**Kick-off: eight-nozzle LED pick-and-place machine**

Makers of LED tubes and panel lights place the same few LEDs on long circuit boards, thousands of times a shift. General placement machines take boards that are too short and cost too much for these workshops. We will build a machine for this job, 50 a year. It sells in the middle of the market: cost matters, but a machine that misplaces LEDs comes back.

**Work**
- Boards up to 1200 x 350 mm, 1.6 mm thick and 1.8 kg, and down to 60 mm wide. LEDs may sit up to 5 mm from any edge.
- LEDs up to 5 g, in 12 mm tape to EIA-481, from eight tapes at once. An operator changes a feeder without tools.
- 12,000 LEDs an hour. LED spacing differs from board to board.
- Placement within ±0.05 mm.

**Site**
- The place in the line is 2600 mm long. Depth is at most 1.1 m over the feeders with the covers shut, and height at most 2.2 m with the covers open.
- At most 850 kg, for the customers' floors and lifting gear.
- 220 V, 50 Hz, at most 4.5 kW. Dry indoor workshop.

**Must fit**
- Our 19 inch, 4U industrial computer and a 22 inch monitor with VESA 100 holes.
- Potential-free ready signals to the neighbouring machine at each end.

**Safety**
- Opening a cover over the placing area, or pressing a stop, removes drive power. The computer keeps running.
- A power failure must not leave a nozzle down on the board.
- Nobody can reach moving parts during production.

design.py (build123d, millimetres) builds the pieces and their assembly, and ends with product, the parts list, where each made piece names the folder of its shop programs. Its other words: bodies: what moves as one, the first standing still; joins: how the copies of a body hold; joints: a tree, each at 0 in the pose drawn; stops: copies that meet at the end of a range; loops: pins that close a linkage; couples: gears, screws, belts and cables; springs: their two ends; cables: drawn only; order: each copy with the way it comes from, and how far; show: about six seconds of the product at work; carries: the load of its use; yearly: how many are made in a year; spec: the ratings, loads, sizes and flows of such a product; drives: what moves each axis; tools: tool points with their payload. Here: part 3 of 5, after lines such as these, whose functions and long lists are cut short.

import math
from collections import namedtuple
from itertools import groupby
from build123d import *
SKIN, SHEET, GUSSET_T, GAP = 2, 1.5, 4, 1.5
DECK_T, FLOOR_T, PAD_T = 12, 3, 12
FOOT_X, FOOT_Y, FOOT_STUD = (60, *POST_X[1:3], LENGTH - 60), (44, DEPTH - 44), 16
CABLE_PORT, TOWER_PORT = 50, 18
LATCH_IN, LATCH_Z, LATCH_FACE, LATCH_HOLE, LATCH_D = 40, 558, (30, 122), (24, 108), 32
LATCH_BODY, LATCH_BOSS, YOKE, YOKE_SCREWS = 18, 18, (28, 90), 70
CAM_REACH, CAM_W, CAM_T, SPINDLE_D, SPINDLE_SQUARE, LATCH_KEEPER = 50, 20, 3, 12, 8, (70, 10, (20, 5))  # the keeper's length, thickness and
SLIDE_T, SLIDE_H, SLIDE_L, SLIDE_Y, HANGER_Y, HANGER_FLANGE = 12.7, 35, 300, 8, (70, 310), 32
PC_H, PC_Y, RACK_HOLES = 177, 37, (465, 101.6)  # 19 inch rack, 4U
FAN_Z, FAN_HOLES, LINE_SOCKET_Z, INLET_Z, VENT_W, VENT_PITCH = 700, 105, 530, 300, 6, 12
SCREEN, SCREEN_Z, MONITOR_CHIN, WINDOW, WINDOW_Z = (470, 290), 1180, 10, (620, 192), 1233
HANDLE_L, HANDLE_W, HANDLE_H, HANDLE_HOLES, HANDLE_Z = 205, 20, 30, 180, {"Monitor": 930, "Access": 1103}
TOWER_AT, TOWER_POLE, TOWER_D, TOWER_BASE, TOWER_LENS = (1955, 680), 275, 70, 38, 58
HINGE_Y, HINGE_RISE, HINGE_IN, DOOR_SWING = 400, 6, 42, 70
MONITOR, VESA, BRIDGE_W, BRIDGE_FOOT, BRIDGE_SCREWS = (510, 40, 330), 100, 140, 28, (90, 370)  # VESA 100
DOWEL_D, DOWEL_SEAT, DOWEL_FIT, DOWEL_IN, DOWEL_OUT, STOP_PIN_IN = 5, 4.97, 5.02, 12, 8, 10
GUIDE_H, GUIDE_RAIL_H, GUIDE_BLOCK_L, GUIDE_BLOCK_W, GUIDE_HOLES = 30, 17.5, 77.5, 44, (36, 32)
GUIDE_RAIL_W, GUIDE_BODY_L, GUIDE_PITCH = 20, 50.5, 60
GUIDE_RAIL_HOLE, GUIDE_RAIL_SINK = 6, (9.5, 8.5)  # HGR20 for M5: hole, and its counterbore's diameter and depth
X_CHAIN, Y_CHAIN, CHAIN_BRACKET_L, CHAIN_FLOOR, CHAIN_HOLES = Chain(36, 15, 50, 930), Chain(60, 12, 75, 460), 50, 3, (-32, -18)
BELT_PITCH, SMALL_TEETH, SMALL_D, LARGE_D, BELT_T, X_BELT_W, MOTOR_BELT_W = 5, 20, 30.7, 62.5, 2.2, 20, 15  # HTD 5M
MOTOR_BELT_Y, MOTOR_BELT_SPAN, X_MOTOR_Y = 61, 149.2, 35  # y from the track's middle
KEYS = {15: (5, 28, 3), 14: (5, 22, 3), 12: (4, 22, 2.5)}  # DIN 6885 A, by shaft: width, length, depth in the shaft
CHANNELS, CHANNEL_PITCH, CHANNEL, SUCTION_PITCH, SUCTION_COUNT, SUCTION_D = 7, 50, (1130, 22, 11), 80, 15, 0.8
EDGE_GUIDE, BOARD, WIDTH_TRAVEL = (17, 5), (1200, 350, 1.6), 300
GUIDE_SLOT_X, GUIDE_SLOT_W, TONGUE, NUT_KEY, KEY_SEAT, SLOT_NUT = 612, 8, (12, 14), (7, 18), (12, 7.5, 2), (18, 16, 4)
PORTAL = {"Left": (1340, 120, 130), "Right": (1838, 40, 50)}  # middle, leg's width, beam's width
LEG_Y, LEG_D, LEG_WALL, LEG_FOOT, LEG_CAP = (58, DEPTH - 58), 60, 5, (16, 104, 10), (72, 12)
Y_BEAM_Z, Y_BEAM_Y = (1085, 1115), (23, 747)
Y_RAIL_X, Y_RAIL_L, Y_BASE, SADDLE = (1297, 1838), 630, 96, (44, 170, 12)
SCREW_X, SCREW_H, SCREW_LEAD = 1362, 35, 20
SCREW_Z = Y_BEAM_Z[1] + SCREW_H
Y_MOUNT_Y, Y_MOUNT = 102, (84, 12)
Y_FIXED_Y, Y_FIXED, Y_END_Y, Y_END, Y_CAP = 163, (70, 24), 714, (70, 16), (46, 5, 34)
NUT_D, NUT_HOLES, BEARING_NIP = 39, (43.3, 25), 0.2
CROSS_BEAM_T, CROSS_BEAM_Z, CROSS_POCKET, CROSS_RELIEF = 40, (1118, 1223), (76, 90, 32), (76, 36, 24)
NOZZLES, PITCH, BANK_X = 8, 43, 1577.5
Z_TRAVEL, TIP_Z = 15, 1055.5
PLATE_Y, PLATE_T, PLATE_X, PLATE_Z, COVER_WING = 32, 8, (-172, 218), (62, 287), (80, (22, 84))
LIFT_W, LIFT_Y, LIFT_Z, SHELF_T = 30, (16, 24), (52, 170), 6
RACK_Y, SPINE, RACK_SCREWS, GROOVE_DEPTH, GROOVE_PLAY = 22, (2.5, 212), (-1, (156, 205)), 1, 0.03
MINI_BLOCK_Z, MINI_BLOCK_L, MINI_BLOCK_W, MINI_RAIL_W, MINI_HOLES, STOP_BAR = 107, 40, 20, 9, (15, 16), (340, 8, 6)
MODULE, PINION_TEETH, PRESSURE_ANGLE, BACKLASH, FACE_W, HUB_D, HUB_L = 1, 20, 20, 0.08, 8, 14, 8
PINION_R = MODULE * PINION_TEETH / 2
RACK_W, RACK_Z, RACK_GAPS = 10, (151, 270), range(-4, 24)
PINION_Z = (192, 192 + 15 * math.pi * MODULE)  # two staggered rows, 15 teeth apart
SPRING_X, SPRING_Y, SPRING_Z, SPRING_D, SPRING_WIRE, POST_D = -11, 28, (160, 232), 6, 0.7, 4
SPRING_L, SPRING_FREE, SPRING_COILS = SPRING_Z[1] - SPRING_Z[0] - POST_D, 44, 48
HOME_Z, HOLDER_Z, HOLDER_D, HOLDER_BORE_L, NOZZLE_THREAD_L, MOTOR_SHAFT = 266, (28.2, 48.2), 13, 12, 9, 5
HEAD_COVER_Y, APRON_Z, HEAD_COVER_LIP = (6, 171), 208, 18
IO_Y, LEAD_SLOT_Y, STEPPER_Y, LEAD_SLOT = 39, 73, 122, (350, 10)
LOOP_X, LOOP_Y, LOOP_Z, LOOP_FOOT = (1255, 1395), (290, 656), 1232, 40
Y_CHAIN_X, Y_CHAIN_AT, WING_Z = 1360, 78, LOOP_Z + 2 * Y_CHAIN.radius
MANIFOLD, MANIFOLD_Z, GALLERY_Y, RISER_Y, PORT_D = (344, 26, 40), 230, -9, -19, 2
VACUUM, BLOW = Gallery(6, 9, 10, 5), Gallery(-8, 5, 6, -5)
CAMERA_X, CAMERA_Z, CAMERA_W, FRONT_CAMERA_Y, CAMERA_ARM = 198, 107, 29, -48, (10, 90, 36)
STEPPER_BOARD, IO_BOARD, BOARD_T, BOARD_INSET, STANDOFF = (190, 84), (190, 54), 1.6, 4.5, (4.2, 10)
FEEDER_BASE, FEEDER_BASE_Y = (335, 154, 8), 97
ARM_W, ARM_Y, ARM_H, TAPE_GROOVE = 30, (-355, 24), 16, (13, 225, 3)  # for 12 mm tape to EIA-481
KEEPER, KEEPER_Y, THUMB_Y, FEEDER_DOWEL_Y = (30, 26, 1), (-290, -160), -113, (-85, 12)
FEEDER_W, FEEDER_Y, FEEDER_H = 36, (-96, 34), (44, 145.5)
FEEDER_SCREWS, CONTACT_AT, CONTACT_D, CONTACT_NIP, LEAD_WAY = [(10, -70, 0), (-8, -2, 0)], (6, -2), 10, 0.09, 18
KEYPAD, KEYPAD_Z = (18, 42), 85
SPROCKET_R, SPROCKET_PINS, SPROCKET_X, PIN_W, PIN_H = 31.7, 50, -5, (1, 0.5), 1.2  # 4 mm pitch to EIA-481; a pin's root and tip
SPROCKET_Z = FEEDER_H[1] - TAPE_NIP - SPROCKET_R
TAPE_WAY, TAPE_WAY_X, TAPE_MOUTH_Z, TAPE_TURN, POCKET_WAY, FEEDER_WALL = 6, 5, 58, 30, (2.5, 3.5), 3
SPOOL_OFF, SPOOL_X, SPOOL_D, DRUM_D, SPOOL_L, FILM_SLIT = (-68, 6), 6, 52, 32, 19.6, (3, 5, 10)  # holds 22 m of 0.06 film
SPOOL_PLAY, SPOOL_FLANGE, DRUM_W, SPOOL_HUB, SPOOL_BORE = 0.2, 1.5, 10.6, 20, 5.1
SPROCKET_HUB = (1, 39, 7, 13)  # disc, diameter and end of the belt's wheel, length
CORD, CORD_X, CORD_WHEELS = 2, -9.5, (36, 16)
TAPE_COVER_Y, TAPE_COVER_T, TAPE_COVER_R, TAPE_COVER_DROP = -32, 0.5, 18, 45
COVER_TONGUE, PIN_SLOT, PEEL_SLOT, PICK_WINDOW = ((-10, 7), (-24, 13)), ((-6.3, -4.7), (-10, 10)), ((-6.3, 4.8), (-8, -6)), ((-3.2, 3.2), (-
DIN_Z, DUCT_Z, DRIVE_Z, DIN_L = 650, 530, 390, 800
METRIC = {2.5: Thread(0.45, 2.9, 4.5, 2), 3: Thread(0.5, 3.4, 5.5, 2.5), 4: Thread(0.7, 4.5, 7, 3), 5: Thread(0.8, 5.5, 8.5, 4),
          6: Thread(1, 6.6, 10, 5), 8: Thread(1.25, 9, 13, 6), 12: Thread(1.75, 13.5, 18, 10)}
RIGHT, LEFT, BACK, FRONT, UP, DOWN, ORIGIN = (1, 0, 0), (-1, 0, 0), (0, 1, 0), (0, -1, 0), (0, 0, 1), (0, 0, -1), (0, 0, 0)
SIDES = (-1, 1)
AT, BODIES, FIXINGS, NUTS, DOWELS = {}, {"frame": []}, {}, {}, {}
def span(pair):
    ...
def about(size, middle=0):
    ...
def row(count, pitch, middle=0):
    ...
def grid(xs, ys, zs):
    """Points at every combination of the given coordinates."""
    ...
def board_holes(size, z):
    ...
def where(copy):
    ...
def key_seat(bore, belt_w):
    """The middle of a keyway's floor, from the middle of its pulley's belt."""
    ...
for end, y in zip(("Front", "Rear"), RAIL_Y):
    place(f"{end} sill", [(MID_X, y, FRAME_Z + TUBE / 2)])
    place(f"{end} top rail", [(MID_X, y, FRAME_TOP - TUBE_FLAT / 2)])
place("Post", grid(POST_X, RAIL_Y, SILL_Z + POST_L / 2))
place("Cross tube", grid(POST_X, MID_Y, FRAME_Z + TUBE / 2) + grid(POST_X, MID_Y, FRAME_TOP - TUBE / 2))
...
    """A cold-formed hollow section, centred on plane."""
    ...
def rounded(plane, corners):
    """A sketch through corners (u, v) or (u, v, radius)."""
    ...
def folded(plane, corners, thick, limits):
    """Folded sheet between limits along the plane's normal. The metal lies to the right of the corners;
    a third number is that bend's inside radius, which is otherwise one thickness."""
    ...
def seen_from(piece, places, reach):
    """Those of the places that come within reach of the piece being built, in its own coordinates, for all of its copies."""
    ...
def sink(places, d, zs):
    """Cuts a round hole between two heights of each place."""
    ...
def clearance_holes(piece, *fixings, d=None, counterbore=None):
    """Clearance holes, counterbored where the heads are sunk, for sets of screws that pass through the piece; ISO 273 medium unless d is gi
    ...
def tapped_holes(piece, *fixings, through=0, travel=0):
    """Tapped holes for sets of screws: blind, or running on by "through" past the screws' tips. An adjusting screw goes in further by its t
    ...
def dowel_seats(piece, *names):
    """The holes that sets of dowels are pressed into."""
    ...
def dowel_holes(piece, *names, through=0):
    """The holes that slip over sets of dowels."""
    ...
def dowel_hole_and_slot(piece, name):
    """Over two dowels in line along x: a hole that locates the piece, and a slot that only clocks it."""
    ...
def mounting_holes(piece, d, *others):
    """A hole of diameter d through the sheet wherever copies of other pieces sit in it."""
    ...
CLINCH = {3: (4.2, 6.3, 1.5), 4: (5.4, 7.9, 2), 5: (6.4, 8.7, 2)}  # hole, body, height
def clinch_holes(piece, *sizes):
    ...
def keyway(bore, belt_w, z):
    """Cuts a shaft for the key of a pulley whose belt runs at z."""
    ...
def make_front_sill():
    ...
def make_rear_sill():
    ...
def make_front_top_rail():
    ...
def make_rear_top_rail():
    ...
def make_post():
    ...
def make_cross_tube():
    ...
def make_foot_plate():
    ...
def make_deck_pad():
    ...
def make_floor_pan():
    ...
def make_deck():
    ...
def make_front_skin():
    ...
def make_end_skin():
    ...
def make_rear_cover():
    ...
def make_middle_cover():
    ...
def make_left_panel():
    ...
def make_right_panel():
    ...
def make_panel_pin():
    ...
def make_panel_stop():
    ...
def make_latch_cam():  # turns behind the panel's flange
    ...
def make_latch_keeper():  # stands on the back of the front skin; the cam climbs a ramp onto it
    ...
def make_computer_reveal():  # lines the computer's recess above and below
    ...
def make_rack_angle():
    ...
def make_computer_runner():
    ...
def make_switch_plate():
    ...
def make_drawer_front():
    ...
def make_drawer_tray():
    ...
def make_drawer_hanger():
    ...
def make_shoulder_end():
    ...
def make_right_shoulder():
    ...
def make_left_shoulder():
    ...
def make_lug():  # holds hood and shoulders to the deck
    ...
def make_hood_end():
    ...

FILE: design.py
def make_slot_nut():
    with BuildPart() as nut:
        block(about(SLOT_NUT[0]), about(SLOT_NUT[1]), (-SLOT_NUT[2], 0))
        with BuildSketch():
            SlotOverall(TONGUE[0], GUIDE_SLOT_W - 0.2, rotation=90)
        extrude(amount=TONGUE[1])
        plate(NUT_KEY[0], *NUT_KEY)
        tapped_holes("Slot nut", "rear guide", through=10)
    return nut.part


# ---------------------------------------------------------------- Portals and Y axis
def portal_leg(side):
    with BuildPart() as leg:
        box_tube(Plane.XY, PORTAL[side][1], LEG_D, LEG_WALL, LEG_L)
    return leg.part


def leg_foot(side):
    with BuildPart() as foot:
        plate(PORTAL[side][1] + LEG_FOOT[0], *LEG_FOOT[1:], 4)
        clearance_holes(f"{side} leg foot", f"{side} legs")
        dowel_holes(f"{side} leg foot", f"{side} legs", through=LEG_FOOT[2])
    return foot.part


def leg_cap(side):
    with BuildPart() as cap:
        plate(PORTAL[side][2] + 4, *LEG_CAP, 4)
        tapped_holes(f"{side} leg cap", f"{side} beam", through=4)
        dowel_seats(f"{side} leg cap", f"{side} beam")
    return cap.part


def make_left_leg():
    return portal_leg("Left")


def make_right_leg():
    return portal_leg("Right")


def make_left_leg_foot():
    return leg_foot("Left")


def make_right_leg_foot():
    return leg_foot("Right")


def make_left_leg_cap():
    return leg_cap("Left")


def make_right_leg_cap():
    return leg_cap("Right")


def y_beam(side):
    """A ground bar, dowelled to its legs, with the holes for its rail."""
    piece = f"{side} Y beam"
    plate(PORTAL[side][2], span(Y_BEAM_Y), span(Y_BEAM_Z))
    clearance_holes(piece, f"{side} beam")
    dowel_holes(piece, f"{side} beam")
    sink(seen_from(piece, [where(pin) for pin in RAIL_PINS], 0), DOWEL_SEAT, (0, STOP_PIN_IN))
    tapped_holes(piece, "Y rails", "stop blocks", "lamps")


def make_left_y_beam():  # carries a rail and the ball screw
    with BuildPart() as beam:
        y_beam("Left")
        clearance_holes("Left Y beam", *SCREW_BLOCKS)
        dowel_seats("Left Y beam", *SCREW_BLOCKS)
        tapped_holes("Left Y beam", "loop shelf", "switch brackets")
    return beam.part


def make_right_y_beam():
    with BuildPart() as beam:
        y_beam("Right")
    return beam.part


def screw_block(piece, size, seat, depth, *fixings):
    """A block on the ball screw's axis with a chamfered seat in its front face"""
    width, thick = size
    with BuildPart() as housing:
        block(about(width), (0, thick), (-SCREW_H, SCREW_H - 3))
        holes(seat, depth, way=BACK)
        holes(seat - 4, thick, way=BACK)
        chamfer(housing.edges().filter_by(GeomType.CIRCLE).sort_by(Axis.Y)[0], 0.5)
        dowel_holes(piece, piece)
        tapped_holes(piece, piece)
        tapped_holes(piece, *fixings, through=thick if depth == thick else 0)
    return housing.part


def make_y_motor_mount():  # 60 mm servo face
    return screw_block("Y motor mount", Y_MOUNT, 50, Y_MOUNT[1], "Y motor")


def make_y_fixed_block():  # the 7002 pair stands proud of its seat, so that the cap clamps it
    return screw_block("Y fixed block", Y_FIXED, 32, 18 - BEARING_NIP, "bearing cap")


def make_y_end_block():  # floating seat for a 6002
    return screw_block("Y end block", Y_END, 32, 10)


def make_bearing_cap():
    with BuildPart() as cap:
        plate(Y_CAP[0], Y_CAP[0], Y_CAP[1], 5)
        holes(28, Y_CAP[1])
        clearance_holes("Bearing cap", "bearing cap")
    return cap.part


def make_saddle():
    with BuildPart() as saddle:
        plate(*SADDLE, 3)
        clearance_holes("Saddle", "Y blocks", "saddles")
        dowel_holes("Saddle", "saddles", through=SADDLE[2])
    return saddle.part


def make_cross_beam():
    left, right = (x - SCREW_X for x in Y_RAIL_X)
    low, top, seat, half = CROSS_BEAM_Z[0] - SCREW_Z, CROSS_BEAM_Z[1] - SCREW_Z, SADDLE_Z + SADDLE[2] - SCREW_Z, SADDLE[0] / 2
    with BuildPart() as beam:
        extrude(rounded(Plane.XZ, [(left - half, seat), (left + half + 7, seat, 6.5), (left + half + 7, low), (right - half - 7, low),
                                   (right - half - 7, seat, 6.5), (right + half, seat), (right + half, top, 4), (left - half, top, 4)]), CROSS_BEAM_T)
        with BuildSketch(Plane.XZ):  # the nut's seat is open below, so that the beam drops over the screw
            Circle(NUT_D / 2)
            patch(about(22), (low, 0))
        extrude(amount=CROSS_BEAM_T, mode=CUT)
        with BuildSketch(Plane.XZ):  # pockets between ribs
            with Locations(*[(x, (low + top) / 2) for x in POCKET_X]):
                RectangleRounded(*CROSS_POCKET[:2], 10)
        extrude(amount=CROSS_POCKET[2], mode=CUT)
        with BuildSketch(Plane.XZ.offset(CROSS_BEAM_T)):  # room for the screw's fixed block at the front buffers
            patch(about(CROSS_RELIEF[0]), (2 * low, CROSS_RELIEF[1]), 6.5)
        extrude(amount=-CROSS_RELIEF[2], mode=CUT)
        clearance_holes("Cross beam", "head")
        dowel_seats("Cross beam", "saddles", "head")
        tapped_holes("Cross beam", "saddles")
        tapped_holes("Cross beam", "ball nut", through=CROSS_BEAM_T)
    return beam.part

# ---------------------------------------------------------------- Head
def make_head_plate():
    with BuildPart() as back:
        block(PLATE_X, (0, PLATE_T), (0, span(PLATE_Z)))
        with BuildSketch(Plane.XZ):  # grooves set the lift rails to the feeders' pitch
            with Locations(*[(x, MINI_RAIL_Z - PLATE_Z[0]) for x in row(NOZZLES, PITCH)]):
                SlotCenterToCenter(MINI_RAIL_L, MINI_RAIL_W + GROOVE_PLAY, rotation=90)
        extrude(amount=-GROOVE_DEPTH, mode=CUT)
        sink(seen_from("Head plate", AT["Lift motor"], 0), 22, (0, PLATE_T))  # NEMA 17 pilots
        sink(seen_from("Head plate", AT["Home switch"], PLATE_T), 5, (-2 * PLATE_T, 0))
        sink(seen_from("Head plate", AT["Spring post"], 0), 3, (-PLATE_T, 0))
        clearance_holes("Head plate", "lift motors", "camera", "camera arm")
        dowel_holes("Head plate", "head")
        tapped_holes("Head plate", "lift rails", "stop bars", "head", through=PLATE_T)
        tapped_holes("Head plate", "head cover")
    return back.part


def make_stop_bar():  # ends the stroke of all lift blocks
    with BuildPart() as bar:
        plate(*STOP_BAR)
        clearance_holes("Stop bar", "stop bars")
    return bar.part


def make_lift_slide():
    """A groove in its back keys it to the lift block, and the rack lies against a shoulder up its spine."""
    half, top, (spine_x, spine_z), back = LIFT_W / 2, span(LIFT_Z), SPINE, Plane.XZ.offset(-LIFT_Y[1])
    with BuildPart() as slide:
        extrude(rounded(back, [(-half, 0), (half, 0), (half, top), (spine_x, top, 9), (spine_x, spine_z - LIFT_Z[0]), (-half, spine_z - LIFT_Z[0])]), span(LIFT_Y))
        block(about(LIFT_W), (-half, LIFT_Y[1]), (0, SHELF_T))
        with BuildSketch(back):
            patch(about(MINI_BLOCK_W + GROOVE_PLAY), (-LIFT_W, MINI_BLOCK_Z + MINI_BLOCK_L / 2 + 10 - LIFT_Z[0]), 9)
        extrude(amount=GROOVE_DEPTH, mode=CUT)
        with BuildSketch(back):
            patch((-RACK_W / 2, LIFT_W), (RACK_Z[0] - 10 - LIFT_Z[0], spine_z), 9)
        extrude(amount=LIFT_Y[1] - RACK_Y, mode=CUT)
        holes(22, SHELF_T)  # NEMA 11 pilot
        holes(3, span(LIFT_Y), [(SPRING_X, LIFT_Y[0], SPRING_Z[0] - LIFT_Z[0])], BACK)
        clearance_holes("Lift slide", "lift slides", "racks", "turn motors")
    return slide.part


def make_rack():
    pitch, line, lean = math.pi * MODULE, RACK_W / 2 - MODULE, math.tan(math.radians(PRESSURE_ANGLE))
    flank = [(line + rise, pitch / 4 + BACKLASH / 2 + rise * lean) for rise in (-1.25 * MODULE, MODULE)]
    with BuildPart() as rack:
        with BuildSketch(Plane.XZ):
            patch(about(RACK_W), (RACK_Z[0] - PINION_Z[0], RACK_Z[1] - PINION_Z[0]))
            with Locations(*[(0, k * pitch) for k in RACK_GAPS]):
                Polygon(*[(x, -z) for x, z in flank], *flank[::-1], align=None, mode=CUT)
        extrude(amount=-FACE_W)
        tapped_holes("Rack", "racks", through=FACE_W)
    return rack.part


def make_pinion():
    base, root, tip = PINION_R * math.cos(math.radians(PRESSURE_ANGLE)), PINION_R - 1.25 * MODULE, PINION_R + MODULE

    def involute(r):
        angle = math.acos(min(base / r, 1))
        return math.tan(angle) - angle

    def flank(tooth, side, r):
        angle = 2 * math.pi * tooth / PINION_TEETH + side * ((math.pi * MODULE / 2 - BACKLASH) / (2 * PINION_R) + involute(PINION_R) - involute(r))
        return (r * math.cos(angle), r * math.sin(angle))

    with BuildPart() as pinion:
        with BuildSketch():
            with BuildLine():
                for tooth in range(PINION_TEETH):
                    for side in SIDES:
                        Line(flank(tooth, side, root), flank(tooth, side, base))
                        ThreePointArc(*[flank(tooth, side, r) for r in (base, (base + tip) / 2, tip)])
                    RadiusArc(flank(tooth, 1, tip), flank(tooth, -1, tip), tip)
                    RadiusArc(flank(tooth + 1, -1, root), flank(tooth, 1, root), root)
            make_face()
        extrude(amount=FACE_W, dir=UP)
        boss(HUB_D, FACE_W + HUB_L)
        holes(MOTOR_SHAFT, FACE_W + HUB_L)
        holes(3, HUB_D / 2, [(0, 0, FACE_W + HUB_L / 2)], BACK)
    return pinion.part


def make_lift_spring():  # 7 to 11 N against 3.4 N of weight: raises the nozzle when the power fails
    with BuildPart() as spring:
        boss(SPRING_D, SPRING_L)
        holes(SPRING_D - 2 * SPRING_WIRE, SPRING_L)
    return spring.part


def make_nozzle_holder():
    length = span(HOLDER_Z)
    with BuildPart() as holder:
        boss(HOLDER_D, length)
        chamfer(holder.edges().filter_by(GeomType.CIRCLE), 0.5)
        holes(MOTOR_SHAFT, length)
        holes(6, NOZZLE_THREAD_L)
        holes(3, HOLDER_D / 2, [(0, 0, length - HOLDER_BORE_L / 2)], FRONT)
    return holder.part


def make_head_cover():  # carries the manifold in front, the boards on top and the energy chain on its wing
    (front, rear), (left, right), (reach, wing_y), wing_z = HEAD_COVER_Y, about(span(PLATE_X)), COVER_WING, WING_Z - TIP_Z - PLATE_Z[1]
    with BuildPart() as cover:
        folded(Plane.YZ, [(front, APRON_Z - PLATE_Z[1]), (front, SKIN), (rear, SKIN), (rear, -HEAD_COVER_LIP)], SKIN, (left, right))
        folded(Plane.XZ, [(left - reach, wing_z), (left - 2 * SKIN, wing_z), (left - 2 * SKIN, SKIN), (left, SKIN)], SKIN, (-wing_y[1], -wing_y[0]))
        with BuildSketch():
            patch(about(LEAD_SLOT[0], LEAD_SLOT_X), about(LEAD_SLOT[1], LEAD_SLOT_Y), 4)
        extrude(amount=SKIN, mode=CUT)
        clinch_holes("Head cover", 4)
        clearance_holes("Head cover", "head cover", "manifold")
        mounting_holes("Head cover", STANDOFF[0], "Standoff")
    return cover.part


def make_manifold():
    """Each valve joins its nozzle's upright bore to the vacuum gallery, or to the blow-off gallery, which the blow valve vents or puffs."""
    length, depth, height = MANIFOLD
    stations = row(NOZZLES, PITCH)
    with BuildPart() as manifold:
        with BuildSketch(Plane.YZ):
            patch((-depth, 0), about(height), 1)
            for gallery in (VACUUM, BLOW):
                with Locations((GALLERY_Y, gallery.z)):
                    Circle(gallery.bore / 2, mode=CUT)
        extrude(amount=length / 2, both=True)
        for gallery in (VACUUM, BLOW):
            for s in SIDES:
                holes(gallery.thread, 9, [(s * length / 2, GALLERY_Y, gallery.z)], (-s, 0, 0))  # 1 mm pitch
            holes(PORT_D, depth + GALLERY_Y, grid(row(NOZZLES, PITCH, gallery.port_x), -depth, gallery.z), BACK)
        for s in SIDES:
            holes(5, 6, grid(stations, RISER_Y, s * height / 2), (0, 0, -s))
        holes(4.2, height, grid(stations, RISER_Y, -height / 2))
        holes(PORT_D, depth + RISER_Y, grid(stations, -depth, 0), BACK)
        tapped_holes("Manifold", "manifold", "valves")
    return manifold.part


def make_loop_shelf():  # the head's energy chain rolls on it
    height = LOOP_Z - Y_BEAM_Z[0]
    with BuildPart() as shelf:
        folded(Plane.XZ, [(LOOP_FOOT, -SKIN), (0, -SKIN), (0, height), (span(LOOP_X), height)], SKIN, about(span(LOOP_Y)))
        clearance_holes("Loop shelf", "loop shelf")
        clinch_holes("Loop shelf", 4)
    return shelf.part


def make_camera_arm():  # reaches forward between two lift slides
    thick, length, height = CAMERA_ARM
    with BuildPart() as arm:
        block(about(thick), (-length, 0), about(height))
        clearance_holes("Camera arm", "front camera")
        tapped_holes("Camera arm", "camera arm")
    return arm.part


def make_camera_spacer():  # sets the camera in line with the nozzles
    with BuildPart() as spacer:
        plate(CAMERA_W, 36, PLATE_Y - CAMERA_W / 2, 2)
        clearance_holes("Camera spacer", "camera")
    return spacer.part


def circuit_board(size):
    with BuildPart() as board:
        plate(*size, BOARD_T)
        holes(3.2, BOARD_T, board_holes(size, 0))
    return board.part


def make_stepper_board():
    return circuit_board(STEPPER_BOARD)


def make_io_board():
    return circuit_board(IO_BOARD)


# ---------------------------------------------------------------- Feeders
def make_feeder_base():
    with BuildPart() as base:
        plate(*FEEDER_BASE, 3)
        sink(seen_from("Feeder base", AT["Dowel 5x14"], 0), DOWEL_SEAT, (0, FEEDER_BASE[2]))
        sink(seen_from("Feeder base", AT["Feeder socket"], 0), CONTACT_D, (0, FEEDER_BASE[2]))
        clearance_holes("Feeder base", "feeder base")
        dowel_hole_and_slot("Feeder base", "feeder base")
        tapped_holes("Feeder base", "feeders", through=1)
    return base.part


def make_feeder_arm():
    width, length, depth = TAPE_GROOVE
    with BuildPart() as arm:
        with BuildSketch():
            patch(about(ARM_W), ARM_Y, 3)
        extrude(amount=ARM_H)
        with BuildSketch(Plane.XY.offset(ARM_H)):
            with Locations((0, ARM_Y[0])):
                SlotOverall(2 * length, width, rotation=90)
        extrude(amount=-depth, mode=CUT)
        holes(5.05, ARM_H, [(0, FEEDER_DOWEL_Y[0], 0)])
        holes(CONTACT_D, ARM_H, [(*CONTACT_AT, 0)])
        with BuildSketch():  # the second dowel only clocks the arm
            with Locations((0, FEEDER_DOWEL_Y[1])):
                SlotCenterToCenter(4, 5.05, rotation=90)
        extrude(amount=ARM_H, mode=CUT)
        clearance_holes("Feeder arm", "feeders", "feeder bodies")
        tapped_holes("Feeder arm", "keepers")
    return arm.part


def make_tape_keeper():
    with BuildPart() as keeper:
        plate(*KEEPER, 3)
        clearance_holes("Tape keeper", "keepers")
    return keeper.part


def make_feeder_riser():
    with BuildPart() as riser:
        block(about(FEEDER_W), (FEEDER_Y[0], ARM_Y[1]), (0, FEEDER_H[0] - ARM_H))
        holes(CONTACT_D, FEEDER_H[0], [(*CONTACT_AT, 0)])
        clearance_holes("Feeder riser", "feeder bodies")
    return riser.part

def tape_way(side, bed):
    """The way from the front face up round the sprocket and down the back, above a bed of the given radius"""
    outer, far, roof = SPROCKET_R + TAPE_WAY, 2 * span(FEEDER_H), TAPE_MOUTH_Z - SPROCKET_Z
    floor = roof - outer + bed
    climb = rounded(Plane.XY, [(-far, roof), (-outer, roof, TAPE_TURN), (-outer, 0), (-bed, 0), (-bed, floor, TAPE_TURN + outer - bed), (-far, floor)])
    with BuildSketch(side) as way:
        Circle(outer)
        patch(about(far), (-far, 0), mode=CUT)
        patch((0, far), (0, far))
        Circle(bed, mode=CUT)
        patch((bed, far), (-far, 0))
        add(climb)
    return way.sketch


def make_feeder_body():
    """The tape is laid in from the left side; it enters at the front face, wraps the sprocket and leaves down the back."""
    side, (front, rear), (low, top), far = Plane.YZ.offset(-FEEDER_W / 2), FEEDER_Y, [z - SPROCKET_Z for z in FEEDER_H], 2 * span(FEEDER_H)
    with BuildPart() as body:
        extrude(rounded(side, [(front, low), (rear, low), (rear, top, TAPE_COVER_R), (front, top)]), FEEDER_W)
        for bed, reach in ((SPROCKET_R, TAPE_WAY_X), (SPROCKET_R - POCKET_WAY[0], POCKET_WAY[1])):  # for the tape's edge, and for its pockets
            extrude(tape_way(side, bed), FEEDER_W / 2 + reach, mode=CUT)
        holes(2 * SPROCKET_R + 6, FEEDER_W / 2 - FEEDER_WALL, [side.origin], RIGHT)
        with BuildSketch(side):  # spool's well, open to the top and the front
            with Locations(SPOOL_OFF):
                Circle(SPOOL_D / 2 + 1.5)
                patch((-far, SPOOL_D / 2 + 1.5), (0, far))
                patch((-far, 0), (-10, far))
        extrude(amount=FEEDER_W / 2 + SPOOL_X, mode=CUT)
        belt_room = [(0, z) for z in about(CORD_WHEELS[0] + 12)] + [(SPOOL_OFF[0], z) for z in about(-CORD_WHEELS[1] - 12, SPOOL_OFF[1])]
        extrude(rounded(side, belt_room), FEEDER_W / 2 + CORD_X + CORD, mode=CUT)  # for the spool's belt
        with BuildSketch(Plane.YZ):  # NEMA 17 motor's pocket, and the way of its lead
            RectangleRounded(43, 43, 6)
            patch(about(LEAD_WAY), (-far, 0))
        extrude(amount=FEEDER_W / 2, mode=CUT)
        block(about(4, FEEDER_W / 2), (front, 0), about(6, KEYPAD_Z - SPROCKET_Z - 10), CUT)  # for the keypad's tail
        holes(22, FEEDER_WALL, way=LEFT)
        holes(4, FEEDER_W / 2 - SPOOL_X, [(SPOOL_X, *SPOOL_OFF)], RIGHT)
        clearance_holes("Feeder body", "feeder motors")
        tapped_holes("Feeder body", "feeder bodies", "tape covers")
    return body.part


def make_tape_cover():
    """Its tongue springs on the tape with about 1 N, on both sides of the pins; the film peels back through the cross slot"""
    thick, ((left, right), (root, tip)) = TAPE_COVER_T, COVER_TONGUE
    rear = FEEDER_Y[1] + thick
    with BuildPart() as cover:
        folded(Plane.YZ, [(TAPE_COVER_Y, thick), (rear, thick, TAPE_COVER_R), (rear, -TAPE_COVER_DROP)], thick, about(FEEDER_W))
        with BuildSketch():
            patch((left - 1, right + 1), (root, tip + 1))
            patch(*COVER_TONGUE, mode=CUT)
            for opening in (PIN_SLOT, PEEL_SLOT, PICK_WINDOW):
                patch(*opening)
        extrude(amount=thick, mode=CUT)
        clearance_holes("Tape cover", "tape covers")
    return cover.part


def cord_groove(rim, root, z):
    """Corners of a square groove for the round belt."""
    low, high = about(CORD + 0.2, z)
    return [(rim, low), (root, low), (root, high), (rim, high)]


def make_sprocket():
    disc, rim, hub_z, length = SPROCKET_HUB
    flank = [(-PIN_H, PIN_W[0] / 2), (0, PIN_W[0] / 2), (PIN_H, PIN_W[1] / 2)]
    with BuildPart() as sprocket:
        turned((MOTOR_SHAFT, 0), (2 * SPROCKET_R, 0), (2 * SPROCKET_R, disc), (rim, disc), *cord_groove(rim, CORD_WHEELS[0], SPROCKET_X - CORD_X),
               (rim, hub_z), (HUB_D, hub_z), (HUB_D, length), (MOTOR_SHAFT, length))
        with BuildSketch():
            with PolarLocations(SPROCKET_R, SPROCKET_PINS):
                Polygon(*[(x, -y) for x, y in flank], *flank[::-1], align=None)
        extrude(amount=disc)
        holes(3, HUB_D / 2, [(0, 0, (hub_z + length) / 2)], FRONT)
    return sprocket.part


def make_film_spool():
    """Driven a little faster than the tape; its belt slips and keeps the film taut.
    The film's folded end is tucked into the slit, and the full roll pulls off the open side"""
    flange, rim, bore, (slit_w, slit_depth, slit_l) = DRUM_W + SPOOL_FLANGE, SPOOL_HUB, SPOOL_BORE, FILM_SLIT
    with BuildPart() as spool:
        turned((bore, 0), (DRUM_D, 0), (DRUM_D, DRUM_W), (SPOOL_D, DRUM_W), (SPOOL_D, flange), (rim, flange),
               *cord_groove(rim, CORD_WHEELS[1], SPOOL_X - SPOOL_PLAY - CORD_X), (rim, SPOOL_L), (bore, SPOOL_L))
        with BuildSketch():
            with Locations((DRUM_D / 2, 0)):
                SlotOverall(2 * slit_depth, slit_w)
        extrude(amount=slit_l, mode=CUT)
    return spool.part


# ---------------------------------------------------------------- Bought parts, to their catalogue sizes
def make_cap_screw(size, length):
    with BuildPart() as screw:
        turned((0, -length), (size - 0.6, -length), (size, 0.3 - length), (size, 0), (METRIC[size].head, 0), (METRIC[size].head, size), (0, size))
        hexagon(METRIC[size].key, (0.45 * size, size), CUT)
    return screw.part


def make_button_screw(size, length):
    head, height = 1.9 * size, 0.55 * size
    with BuildPart() as screw:
        turned((0, -length), (size - 0.6, -length), (size, 0.3 - length), (size, 0), (head, 0), (head, 0.15 * height), (0.9 * head, 0.4 * height), (0.4 * head, height), (0, height))
        hexagon(0.6 * size, (0.3 * height, height), CUT)
    return screw.part


def make_set_screw(size, length):
    with BuildPart() as screw:
        turned((0, -length), (size - 0.8, -length), (size, 0.4 - length), (size, 0), (0, 0))
        hexagon(size / 2, (-0.4 * length, 0), CUT)
    return screw.part


def make_thumb_screw(size, length):  # DIN 653
    with BuildPart() as screw:
        boss(4 * size, {4: 3.5, 6: 5}[size])
        chamfer(screw.edges().filter_by(GeomType.CIRCLE), 0.5)
        boss(size, length, way=DOWN)
    return screw.part


def make_nut(size, flats, height):
    with BuildPart() as nut:
        hexagon(flats, (0, height))
        holes(size, height)
    return nut.part


def make_nylon_nut(size, flats, body, height):
    with BuildPart() as nut:
        hexagon(flats, (0, body))
        boss(flats - 0.8, height)
        holes(size, height)
    return nut.part


def make_clinch_nut(size):
    hole, body, height = CLINCH[size]
    with BuildPart() as nut:
        turned((size, -0.9), (hole, -0.9), (hole, 0), (body, 0), (body, height), (size, height))
    return nut.part


def make_dowel(length):
    with BuildPart() as pin:
        boss(DOWEL_D, length)
        chamfer(pin.edges().filter_by(GeomType.CIRCLE), 0.4)
    return pin.part


def make_nozzle_seal():  # squeezed by a fifth between the motor's shaft and the nozzle's stem
    with BuildPart() as ring:
        Torus(2, 0.5)
    return ring.part


def make_cable_bush(hole, wall):
    bore, rim = hole - 6, hole + 6
    with BuildPart() as bush:
        turned((bore, -wall), (hole, -wall), (hole, 0), (rim, 0), (rim, 2), (bore + 3, 2), (bore, 0.5))
    return bush.part


def make_slot_trim():
    with BuildPart() as trim:
        plate(*LEAD_SLOT, SKIN, 4)
        with BuildSketch(Plane.XY.offset(SKIN)):
            RectangleRounded(LEAD_SLOT[0] + 4, LEAD_SLOT[1] + 4, 6)
        extrude(amount=1)
        with BuildSketch():
            RectangleRounded(LEAD_SLOT[0] - 2, LEAD_SLOT[1] - 2, 3)
        extrude(amount=SKIN + 1, mode=CUT)
    return trim.part


def make_ring(bore, outside, height):
    with BuildPart() as ring:
        turned((bore, 0), (outside, 0), (outside, height), (bore, height))
    return ring.part


def make_stepped(*steps):
    """A round part of steps (diameter, from z, to z)."""
    with BuildPart() as part:
        for d, low, high in steps:
            boss(d, high - low, [(0, 0, low)])
    return part.part


def make_door_bumper():
    with BuildPart() as bumper:
        turned((0, -3), (8.4, -3), (10, 0), (0, 0))
    return bumper.part


def make_levelling_foot():
    with BuildPart() as stud:
        boss(FOOT_STUD, 100, [(0, 0, 52)])
        hexagon(24, (52, 64))
    return stud.part


def make_foot_pad():
    with BuildPart() as pad:
        turned((0, 0), (80, 0), (82, 3), (82, 13), (76, 18), (60, 21), (48, 28), (40, 40), (36, 50), (32, 52), (0, 52))
    return pad.part


def make_latch():
    with BuildPart() as latch:
        plate(*LATCH_FACE, 3, 4)
        block(about(LATCH_HOLE[0]), about(LATCH_HOLE[1]), (-LATCH_BODY, 0))
        boss(LATCH_BOSS, LATCH_D - 2, way=DOWN)
        with BuildSketch(Plane.XY.offset(3)):  # the gaps round the swing lever and its locking button, and the keyhole
            patch(about(20), (-22, 54), 3)
            patch(about(17), (-20.5, 52.5), 2, CUT)
            with Locations((0, -40)):
                Circle(9)
                Circle(7.5, mode=CUT)
                Rectangle(2, 8)
        extrude(amount=-2, mode=CUT)
        holes(SPINDLE_D + 0.1, LATCH_D - 8, [(0, 0, -LATCH_D)])
        holes(4, 9, grid(0, about(YOKE_SCREWS), -LATCH_BODY))
    return latch.part


def make_latch_yoke():  # draws the latch's face against the panel
    with BuildPart() as yoke:
        block(about(YOKE[0]), about(YOKE[1]), (SHEET - LATCH_BODY, SHEET))
        block(about(YOKE[0] - 2 * SHEET), about(YOKE[1]), (-LATCH_BODY, 0), CUT)
        holes(LATCH_BOSS + 1, SHEET, [ORIGIN])
        clearance_holes("Latch yoke", "yokes")
    return yoke.part


def make_latch_spindle():
    with BuildPart() as spindle:
        boss(SPINDLE_D, LATCH_D - 8, way=DOWN)
        plate(SPINDLE_SQUARE, SPINDLE_SQUARE, CAM_T - 0.5)
        holes(5, 12, [(0, 0, CAM_T)], DOWN)
    return spindle.part


def make_handle():
    half, foot = HANDLE_L / 2, HANDLE_HOLES / 2 - 10
    with BuildPart() as handle:
        with BuildSketch():
            with BuildLine():
                Polyline((-foot, 0), (-half, 0), (-half, -8))
                ThreePointArc((-half, -8), (0, -HANDLE_H), (half, -8))
                Polyline((half, -8), (half, 0), (foot, 0))
                ThreePointArc((foot, 0), (0, 6 - HANDLE_H), (-foot, 0))
            make_face()
        extrude(amount=HANDLE_W / 2, both=True)
        holes(5, 10, grid(about(HANDLE_HOLES), 0, 0), FRONT)
    return handle.part


def make_computer():
    with BuildPart() as computer:
        block(about(430), (0, 450), about(PC_H))
        block(about(483), (-3, 0), about(PC_H))
        block(about(410), (-18, -3), about(PC_H - 6))  # front door, with its lock, lamps and air slots
        boss(20, 5, [(0, -18, 55)], FRONT)
        block(about(3), (-40, -23), about(18, 55))
        boss(6, 2, grid((135, 152), -18, -25), FRONT)
        for x in row(10, 14, -120):
            block(about(5, x), (-18, -16), about(100), CUT)
        for x in about(434):  # grips
            block(about(8, x), (-33, -3), about(120))
            block(about(8, x), (-25, -3), about(100), CUT)
        holes(6.5, 3, grid(about(RACK_HOLES[0]), 0, about(RACK_HOLES[1])), FRONT)
    return computer.part


def make_keyboard():
    with BuildPart() as keyboard:
        plate(440, 135, 16, 6)
        for y in row(6, 20):
            block(about(420), about(17, y), (16, 22))
    return keyboard.part


def make_mouse():
    with BuildPart() as mouse:
        plate(60, 110, 32, 25)
        fillet(mouse.edges().group_by(Axis.Z)[-1], 18)
    return mouse.part


def make_slide_channel():
    with BuildPart() as channel:
        block((2, SLIDE_T), (0, SLIDE_L), about(SLIDE_H))
        block((2, SLIDE_T - 3.5), (0, SLIDE_L), about(24.2), CUT)
        holes(4, 3.5, grid(SLIDE_T, CHANNEL_HOLES, 0), LEFT)
    return channel.part


def make_slide_runner():
    with BuildPart() as runner:
        block((0, SLIDE_T - 3.6), (0, SLIDE_L), about(24))
        holes(4, 5, grid(0, RUNNER_HOLES, 0), RIGHT)
    return runner.part


def make_fan():
    with BuildPart() as fan:
        plate(120, 120, 25, 6)
        holes(114, 25)
        boss(42, 22, [(0, 0, 2)])
        with PolarLocations(0, 7):
            with Locations(Pos(39, 0, 13) * Rot(35, 0, 0)):
                Box(39, 16, 1.5)
        holes(4.5, 25, grid(about(FAN_HOLES), about(FAN_HOLES), 0))
    return fan.part


def make_push_button():
    return make_stepped((22, -45, 0), (21.8, 0, 7), (24, 7, 12))


def make_jog_button():
    return make_stepped((22, -45, 0), (34, 0, 8), (24, 8, 13))


def make_usb_socket():
    with BuildPart() as socket:
        turned((0, -35), (22, -35), (22, 0), (33, 0), (30, 6), (0, 6))
        block(about(13), about(6), (-4, 6), CUT)
    return socket.part


def make_rotary_switch(collar, lever):
    with BuildPart() as switch:
        turned((0, -45), (22, -45), (22, 0), (collar, 0), (collar - 2, 8), (24, 8), (24, 13), (0, 13))
        block(about(8), (-12, lever), (13, 26))
    return switch.part


def make_emergency_stop():
    with BuildPart() as stop:
        turned((0, -50), (22, -50), (22, 1), (29, 1), (29, 12), (22, 12), (22, 20), (40, 20), (40, 28), (32, 33), (0, 35))
    return stop.part


def make_tower_pole():
    top = TOWER_POLE + TOWER_BASE
    with BuildPart() as pole:
        turned((16, 0), (TOWER_D, 0), (TOWER_D, 5), (32, 5), (30, 14), (22, 14), (22, TOWER_POLE), (TOWER_D - 8, TOWER_POLE),
               (TOWER_D, TOWER_POLE + 8), (TOWER_D, top), (0, top), (0, TOWER_POLE), (16, TOWER_POLE))
        holes(4.5, 5, TOWER_HOLES, DOWN)
    return pole.part


def make_tower_lens():  # a ribbed lens between two collars
    with BuildPart() as lens:
        boss(TOWER_D - 3, TOWER_LENS)
        boss(TOWER_D, 6, grid(0, 0, (0, TOWER_LENS - 6)))
        with BuildSketch():
            with PolarLocations(TOWER_D / 2 - 2, 24):
                Rectangle(3, 3)
        extrude(amount=TOWER_LENS)
    return lens.part


def make_monitor():
    width, depth, height = MONITOR
    with BuildPart() as monitor:
        block(about(width), (0, depth), about(height))
        block(about(SCREEN[0] - 1), (0, 3), about(SCREEN[1] - 25, MONITOR_CHIN), CUT)
        boss(6, 1, grid(row(4, 22, 180), 0, MONITOR_CHIN - SCREEN[1] / 2), FRONT)  # keys on the lower bezel
        holes(4, 8, grid(about(VESA), depth, about(VESA)), FRONT)
    return monitor.part


def make_screen():
    with BuildPart() as screen:
        block(about(SCREEN[0] - 4), (1, 3), about(SCREEN[1] - 28, MONITOR_CHIN))
    return screen.part


def make_hinge_leaf(side):
    """side 1 is the fixed leaf with the outer knuckles and the pin, -1 the door's leaf."""
    with BuildPart() as leaf:
        block(about(50), sorted((side * 7, side * 25)), (-HINGE_RISE, -1))
        for xs in ((-25, -10.2), (10.2, 25)) if side > 0 else (about(20),):
            boss(2 * HINGE_RISE - 1, span(xs), [(xs[0], 0, 0)], RIGHT)
            block(xs, sorted((side * 2, side * 7)), (-HINGE_RISE, -1))
        boss(5 if side > 0 else 5.1, 50, [(-25, 0, 0)], RIGHT, Mode.ADD if side > 0 else CUT)
        holes(5.5, 5, grid(about(30), side * 16, -1), DOWN)
    return leaf.part


def strut_eye():
    boss(16, 9.6, [(-4.8, 0, 0)], RIGHT)
    holes(8.1, 9.6, [(-4.8, 0, 0)], RIGHT)


def make_strut_tube():
    gland = 40 + STRUT_STROKE
    with BuildPart() as tube:
        turned((0, 0), (8, 0), (8, 20), (18, 20), (18, 175), (8.1, 175), (8.1, gland), (15, gland), (15, 24), (0, 24))
        strut_eye()
    return tube.part


def make_strut_rod():
    piston = STRUT_WAY.length - 40
    with BuildPart() as rod:
        turned((0, 0), (8, 0), (8, piston), (14.9, piston), (14.9, piston + 10), (0, piston + 10))
        strut_eye()
    return rod.part


def rail_section(play=0):
    """A size 20 rail's waisted section."""
    with BuildSketch(Plane.YZ) as section:
        patch(about(GUIDE_RAIL_W + 2 * play), (0, GUIDE_RAIL_H + play))
        for y in about(GUIDE_RAIL_W):
            patch(about(5 - 2 * play, y), (7 + play, 12 - play), mode=CUT)
    return section.sketch


def guide_rail(piece, length):
    with BuildPart() as rail:
        extrude(rail_section(), length / 2, both=True)
        clearance_holes(piece, f"{piece}s", d=GUIDE_RAIL_HOLE, counterbore=GUIDE_RAIL_SINK[0])
    return rail.part


def make_guide_block():
    with BuildPart() as runner:
        block(about(GUIDE_BODY_L), about(GUIDE_BLOCK_W), (4.6, GUIDE_H))
        block(about(GUIDE_BLOCK_L), about(GUIDE_BLOCK_W - 1), (4.6, GUIDE_H - 0.5))
        extrude(rail_section(0.05), GUIDE_BLOCK_L, both=True, mode=CUT)
        holes(5, 6, grid(about(GUIDE_HOLES[0]), about(GUIDE_HOLES[1]), GUIDE_H), DOWN)
    return runner.part


def mini_section(play=0):
    """A size 9 rail's grooved section."""
    with BuildSketch(Plane.XZ) as section:
        patch(about(MINI_RAIL_W + 2 * play), (0, 6.5 + play))
        for x in about(MINI_RAIL_W):
            patch(about(1.6 - 2 * play, x), (3.5 + play, 5.3 - play), mode=CUT)
    return section.sketch


def make_lift_rail():
    with BuildPart() as rail:
        extrude(mini_section(), MINI_RAIL_L / 2, both=True)
        clearance_holes("Lift rail", "lift rails")
    return rail.part


def make_lift_block():
    with BuildPart() as runner:
        block(about(MINI_BLOCK_W), about(MINI_BLOCK_L), (2, 10))
        extrude(mini_section(0.05), MINI_BLOCK_L, both=True, mode=CUT)
        holes(3, 3, grid(about(MINI_HOLES[0]), about(MINI_HOLES[1]), 10), DOWN)
    return runner.part


def make_pulley(d, belt_w, bore):
    half = belt_w / 2 + 0.5
    with BuildPart() as pulley:
        turned((bore, -half - 9), (28, -half - 9), (28, -half - 1), (d + 6, -half - 1), (d + 6, -half), (d, -half), (d, half), (d + 6, half), (d + 6, half + 1), (bore, half + 1))
        block((0, key_seat(bore, belt_w)[0] + KEYS[bore][0] + 0.3), about(KEYS[bore][0]), (-half - 9, half + 1), CUT)
        holes(4, 14, [(0, 0, -half - 5)], RIGHT)
    return pulley.part


def make_key(bore):
    width, length, _ = KEYS[bore]
    with BuildPart() as key:
        with BuildSketch():
            SlotOverall(length, width, rotation=90)
        extrude(amount=width)
    return key.part


def belt_line(r1, r2, distance):
    """The closed line round a wheel at the origin and one at distance along x."""
    cos = (r1 - r2) / distance
    sin = math.sqrt(1 - cos * cos)
    first, second = [(r1 * cos, s * r1 * sin) for s in SIDES], [(distance + r2 * cos, s * r2 * sin) for s in SIDES]
    with BuildLine() as line:
        Line(first[0], second[0])
        ThreePointArc(second[0], (distance + r2, 0), second[1])
        Line(second[1], first[1])
        ThreePointArc(first[1], (-r1, 0), first[0])
    return line.wire()


def make_timing_belt(d1, d2, distance, width):
    back, face = (Face(belt_line(d1 / 2 + rise, d2 / 2 + rise, distance)) for rise in (BELT_T, 0))
    with BuildPart() as belt:
        extrude(back, width / 2, both=True)
        extrude(face, width / 2, both=True, mode=CUT)
    return belt.part


def make_spool_belt():
    path = belt_line(*[(d + CORD) / 2 for d in CORD_WHEELS], math.hypot(*SPOOL_OFF))
    with BuildPart() as belt:
        with BuildSketch(Plane(path @ 0, z_dir=path % 0)):
            Circle(CORD / 2)
        sweep(path=path)
    return belt.part


def make_stepper(frame, length, square, screw, plug):
    """A small stepper's case: its face lies on z = 0 with a 22 mm pilot; plug is the middle of its socket."""
    with BuildPart() as motor:
        block(about(frame), about(frame), (-length, 0))
        chamfer(motor.edges().filter_by(Axis.Z), (frame - square) / 3)
        boss(21.95, 2)
        block(*[about(size, at) for size, at in zip((12, 8, 8), plug)])
        holes(MOTOR_SHAFT + 0.1, length + 2, [(0, 0, 2)], DOWN)
        holes(frame / 2 + 0.4, length - 8, [(0, 0, -4)], DOWN)
        holes(screw, 5, grid(about(square), about(square), 0), DOWN)
    return motor.part


def make_rotor(core, length, shaft, reach, flat=None, turn=0, bore=0):
    """A motor's rotor and shaft. The shaft's flat lies between two heights, turned from +x."""
    with BuildPart() as rotor:
        boss(shaft - 0.02, length + reach - 1, [(0, 0, 1 - length)])
        boss(core, length - 8.4, [(0, 0, -4.2)], DOWN)
        if flat:
            with Locations(Rot(0, 0, turn)):
                block((shaft / 2 - 0.5, shaft), about(shaft), flat, CUT)
        if bore:
            holes(bore, length + reach, [(0, 0, reach)], DOWN)
    return rotor.part


def make_x_rotor():
    plain = make_rotor(43, 114, 14, 35)
    with BuildPart() as rotor:
        add(plain)
        keyway(14, MOTOR_BELT_W, MOTOR_BELT_Y - X_MOTOR_Y)
    return rotor.part


def make_flange_motor(frame, length, flange, pilot, square, hole, plug):
    """A motor that is screwed on through its flange; plug is the middle of its socket."""
    with BuildPart() as motor:
        block(about(frame), about(frame), (-length, 0))
        for x, y, _ in grid(about(frame), about(frame), 0):
            block(about(frame - square + 11, x), about(frame - square + 11, y), (-length, -flange), CUT)
        boss(pilot - 0.05, 2.5)
        block(*[about(size, at) for size, at in zip((20, 24, 24), plug)])
        holes(14.1, length + 2, [(0, 0, 2.5)], DOWN)
        holes(frame / 2 + 0.4, length - 8, [(0, 0, -4)], DOWN)
        holes(hole, flange, grid(about(square), about(square), 0), DOWN)
    return motor.part


def make_ball_screw():  # ends machined for a 7002 pair with an M15 x 1 nut, and for a 6002
    end = Y_END_Y - Y_FIXED_Y
    return make_stepped((12, -29, -12), (15, -12, 18), (20, 18, end), (15, end, end + 11))


def make_ball_nut():
    with BuildPart() as nut:
        boss(62, 10)
        block(about(62), about(41), (0, 10), Mode.INTERSECT)
        boss(NUT_D - 0.05, 55, [(0, 0, -10)])
        holes(20.1, 55, [(0, 0, -10)])
        clearance_holes("Ball nut", "ball nut")
    return nut.part


def make_lock_nut():
    with BuildPart() as nut:
        boss(20, 1)
        hexagon(22, (1, 10))
        holes(15, 10)
    return nut.part


def make_coupling():
    with BuildPart() as coupling:
        turned((13.98, -16), (32, -16), (32, -4), (27, -4), (27, 4), (32, 4), (32, 16), (12, 16), (12, 0), (13.98, 0))
    return coupling.part


def make_work_lamp():
    with BuildPart() as lamp:
        plate(30, 436, 3)
        plate(30, 400, 22, 3)
        clearance_holes("Work lamp", "lamps")
    return lamp.part


def make_air_swivel():
    with BuildPart() as swivel:
        turned((2.5, 0), (16, 0), (16, 8), (11, 10), (11, 34), (9, 34), (9, 42), (2.5, 42))
    return swivel.part


def make_nozzle():
    seat = HOLDER_Z[0]
    with BuildPart() as nozzle:
        turned((1.7, 0), (3.2, 0), (3.2, 7), (5, 9), (5, 12), (15.5, 12), (15.5, 14), (10, 14), (10, seat), (6, seat), (6, seat + 7), (1.7, seat + 7))
    return nozzle.part


def make_valve():
    with BuildPart() as valve:
        plate(18, 28, 15)
        block(about(16), (14, 42), (1, 19))
        holes(PORT_D, 6, [ORIGIN, *[(gallery.port_x, gallery.z, 0) for gallery in (VACUUM, BLOW)]])
        holes(3.4, 15, VALVE_HOLES, DOWN)
    return valve.part


def make_fitting(thread, depth, d, length, bore):
    """A straight screw-in fitting for tube."""
    with BuildPart() as fitting:
        boss(thread, depth, way=DOWN)
        hexagon(d, (0, 5))
        boss(d - 0.5, length)
        holes(bore, length + depth, [(0, 0, -depth)])
    return fitting.part


def make_hose_elbow():
    outlet = X_CHAIN.pivot
    with BuildPart() as elbow:
        boss(16, 7, way=DOWN)
        hexagon(22, (0, 5))
        block((-10, 30), about(20), about(20, outlet))
        holes(12, outlet + 11, [(0, 0, -7)])
        holes(13, 37, [(-7, 0, outlet)], RIGHT)
    return elbow.part


def make_chain_bracket(chain):
    """An energy chain's end: the first link turns in its cheeks at x = 0, and the lines are tied to its comb."""
    with BuildPart() as bracket:
        block((-CHAIN_BRACKET_L, 0), about(chain.width), (0, CHAIN_FLOOR))
        for y in about(chain.width - 4):
            block((CHAIN_HOLES[0], 0), about(4, y), (0, 2 * chain.pivot))
            boss(2 * chain.pivot - 2, 4, [(0, y - 2, chain.pivot)], BACK)
        for y in row(chain.width // 10 - 1, 10):
            block(about(16, -CHAIN_BRACKET_L), about(3, y), (0, CHAIN_FLOOR), CUT)
        holes(METRIC[4].clearance, CHAIN_FLOOR, grid(CHAIN_HOLES, 0, 0))
    return bracket.part


def make_camera():
    with BuildPart() as camera:
        Box(CAMERA_W, CAMERA_W, 42)
        boss(28, 40, [(0, 0, -21)], DOWN)
        holes(3, 5, grid(0, CAMERA_W / 2, about(22)), FRONT)
    return camera.part


def make_keypad():
    with BuildPart() as keypad:
        plate(*KEYPAD, 0.8, 2)
        boss(8, 1.4, grid(0, row(3, 13), 0))
    return keypad.part


def make_led_panel():  # seven scored strips
    with BuildPart() as panel:
        block((-BOARD[0], 0), about(BOARD[1] - 0.4), (0, BOARD[2]))
        for y in row(CHANNELS - 1, CHANNEL_PITCH):
            block((-BOARD[0], 0), about(1, y), (1.2, BOARD[2]), CUT)
    return panel.part


def make_earth_lug():
    with BuildPart() as lug:
        boss(10, 1)
        block((-12, 0), about(5), (0, 1))
        boss(6, 9, [(-9, 0, 3)], LEFT)
        holes(5.3, 1)
    return lug.part


def make_din_rail():  # EN 60715, 35 x 7.5
    with BuildPart() as rail:
        block(about(DIN_L), about(27), (0, 7.5))
        block(about(DIN_L), about(35), (6.5, 7.5))
        block(about(DIN_L), about(25), (1.5, 7.5), CUT)
        clearance_holes("DIN rail", "DIN rail")
    return rail.part


def make_wiring_duct():
    with BuildPart() as duct:
        plate(DIN_L, 60, 60)
        block(about(DIN_L), about(57), (1.5, 60), CUT)
        with GridLocations(40, 0, 19, 1):
            block(about(12), about(60), (12, 60), CUT)
        clearance_holes("Wiring duct", "Wiring duct")
    return duct.part


def make_din_unit(width, height, depth):
    """A unit that clips over the rail's lips, with a terminal step above and below."""
    with BuildPart() as unit:
        block(about(width), about(height), (4, depth - 15))
        block(about(width), about(height - 30), (4, depth))
        block(about(width), about(33), (4, 7.5), CUT)
        block(about(width), about(35), (6.5, 7.5), CUT)
    return unit.part


def make_wall_unit(width, height, depth):
    """A unit on a back plate with two screw holes, with cooling ribs and a terminal strip."""
    with BuildPart() as unit:
        plate(width, height + 28, 3, 3)
        plate(width, height, depth - 10)
        block(about(12), about(height - 20), (depth - 10, depth))
        for z in row(4, depth / 6, depth / 2 - 4):
            block((width / 2 - 8, width / 2), about(height), about(depth / 12, z), CUT)
        holes(4.5, 3, grid(0, about(height + 14), 0))
    return unit.part


def make_vacuum_pump():
    with BuildPart() as pump:
        plate(224, 174, 10, 10)
        block(about(120), about(70), (10, 40))
        boss(110, 240, [(-120, 0, 80)], RIGHT)
        for x in about(160):
            block(about(72, x), about(80), (90, 175))
        boss(14, 20, grid(about(160), 40, 160), BACK)
        holes(5.5, 10, PUMP_HOLES, DOWN)
    return pump.part


def make_blower():
    with BuildPart() as blower:
        plate(224, 174, 10, 10)
        block((-80, 80), about(110), (10, 70))
        boss(230, 70, [(-85, 0, 140)], RIGHT)
        boss(120, 150, [(-15, 0, 140)], RIGHT)
        block((30, 100), about(70), (190, 225))
        boss(34, 40, grid(-80, about(70), 40), LEFT)
        holes(5.5, 10, PUMP_HOLES, DOWN)
    return blower.part

def placed(piece, shape):
    return [at * shape for at in AT[piece]]


if __name__ == "__main__":
    assembly = Compound(children=[
        AT["Front sill"][0] * make_front_sill(),  # Front sill-1
        AT["Front top rail"][0] * make_front_top_rail(),  # Front top rail-1
        AT["Rear sill"][0] * make_rear_sill(),  # Rear sill-1
        AT["Rear top rail"][0] * make_rear_top_rail(),  # Rear top rail-1
        *placed("Post", make_post()),  # Post
        *placed("Cross tube", make_cross_tube()),  # Cross tube
        *placed("Foot plate", make_foot_plate()),  # Foot plate
        *placed("Levelling foot", make_levelling_foot()),  # Levelling foot
        *placed("Foot pad", make_foot_pad()),  # Foot pad
        *placed("Foot nut", make_nut(16, 24, 14.8)),  # Foot nut
        *placed("Deck pad", make_deck_pad()),  # Deck pad
        AT["Floor pan"][0] * make_floor_pan(),  # Floor pan-1
        AT["Front skin"][0] * make_front_skin(),  # Front skin-1
        *placed("End skin", make_end_skin()),  # End skin
        AT["Deck"][0] * make_deck(),  # Deck-1
        *placed("Deck bush", make_cable_bush(CABLE_PORT, DECK_T)),  # Deck bush
        AT["Left panel"][0] * make_left_panel(),  # Left panel-1
        *placed("Panel stop", make_panel_stop()),  # Panel stop
        *placed("Panel pin", make_panel_pin()),  # Panel pin
        *placed("Latch", make_latch()),  # Latch
        *placed("Latch spindle", make_latch_spindle()),  # Latch spindle
        *placed("Latch yoke", make_latch_yoke()),  # Latch yoke
        *placed("Latch keeper", make_latch_keeper()),  # Latch keeper
        *placed("Latch cam", make_latch_cam()),  # Latch cam
        *placed("Cam washer", make_ring(5.3, 15, 1.2)),  # Cam washer
        AT["Right panel"][0] * make_right_panel(),  # Right panel-1
        *placed("Rack angle", make_rack_angle()),  # Rack angle
        *placed("Computer reveal", make_computer_reveal()),  # Computer reveal
        *placed("Computer runner", make_computer_runner()),  # Computer runner
        AT["Computer"][0] * make_computer(),  # Computer-1
        *placed("Rear cover", make_rear_cover()),  # Rear cover
        AT["Middle cover"][0] * make_middle_cover(),  # Middle cover-1
        *placed("Fan", make_fan()),  # Fan
        *placed("Lock nut M4", make_nylon_nut(4, 7, 3.2, 5)),  # Lock nut M4
        AT["Switch plate"][0] * make_switch_plate(),  # Switch plate-1
        *placed("Clinch nut M3", make_clinch_nut(3)),  # Clinch nut M3
        AT["Main switch"][0] * make_rotary_switch(38, 15),  # Main switch-1
        *placed("Ring nut", make_ring(22, 29, 5)),  # Ring nut
        *placed("USB socket", make_usb_socket()),  # USB socket
        *placed("Line socket", make_stepped((16, -14, 0), (20, 0, 2), (16, 2, 10))),  # Line socket
        *placed("Socket nut", make_nut(16, 19, 3)),  # Socket nut
        AT["Drawer front"][0] * make_drawer_front(),  # Drawer front-1
        AT["Drawer tray"][0] * make_drawer_tray(),  # Drawer tray-1
        AT["Keyboard"][0] * make_keyboard(),  # Keyboard-1
        AT["Mouse"][0] * make_mouse(),  # Mouse-1
        *placed("Slide channel", make_slide_channel()),  # Slide channel
        *placed("Drawer hanger", make_drawer_hanger()),  # Drawer hanger
        *placed("Slide runner", make_slide_runner()),  # Slide runner
        *placed("Shoulder end", make_shoulder_end()),  # Shoulder end
        AT["Left shoulder"][0] * make_left_shoulder(),  # Left shoulder-1
        AT["Right shoulder"][0] * make_right_shoulder(),  # Right shoulder-1
        *placed("Selector", make_rotary_switch(34, 30)),  # Selector
        *placed("Jog button", make_jog_button()),  # Jog button
        *placed("Lug", make_lug()),  # Lug
        *placed("Hood end", make_hood_end()),  # Hood end
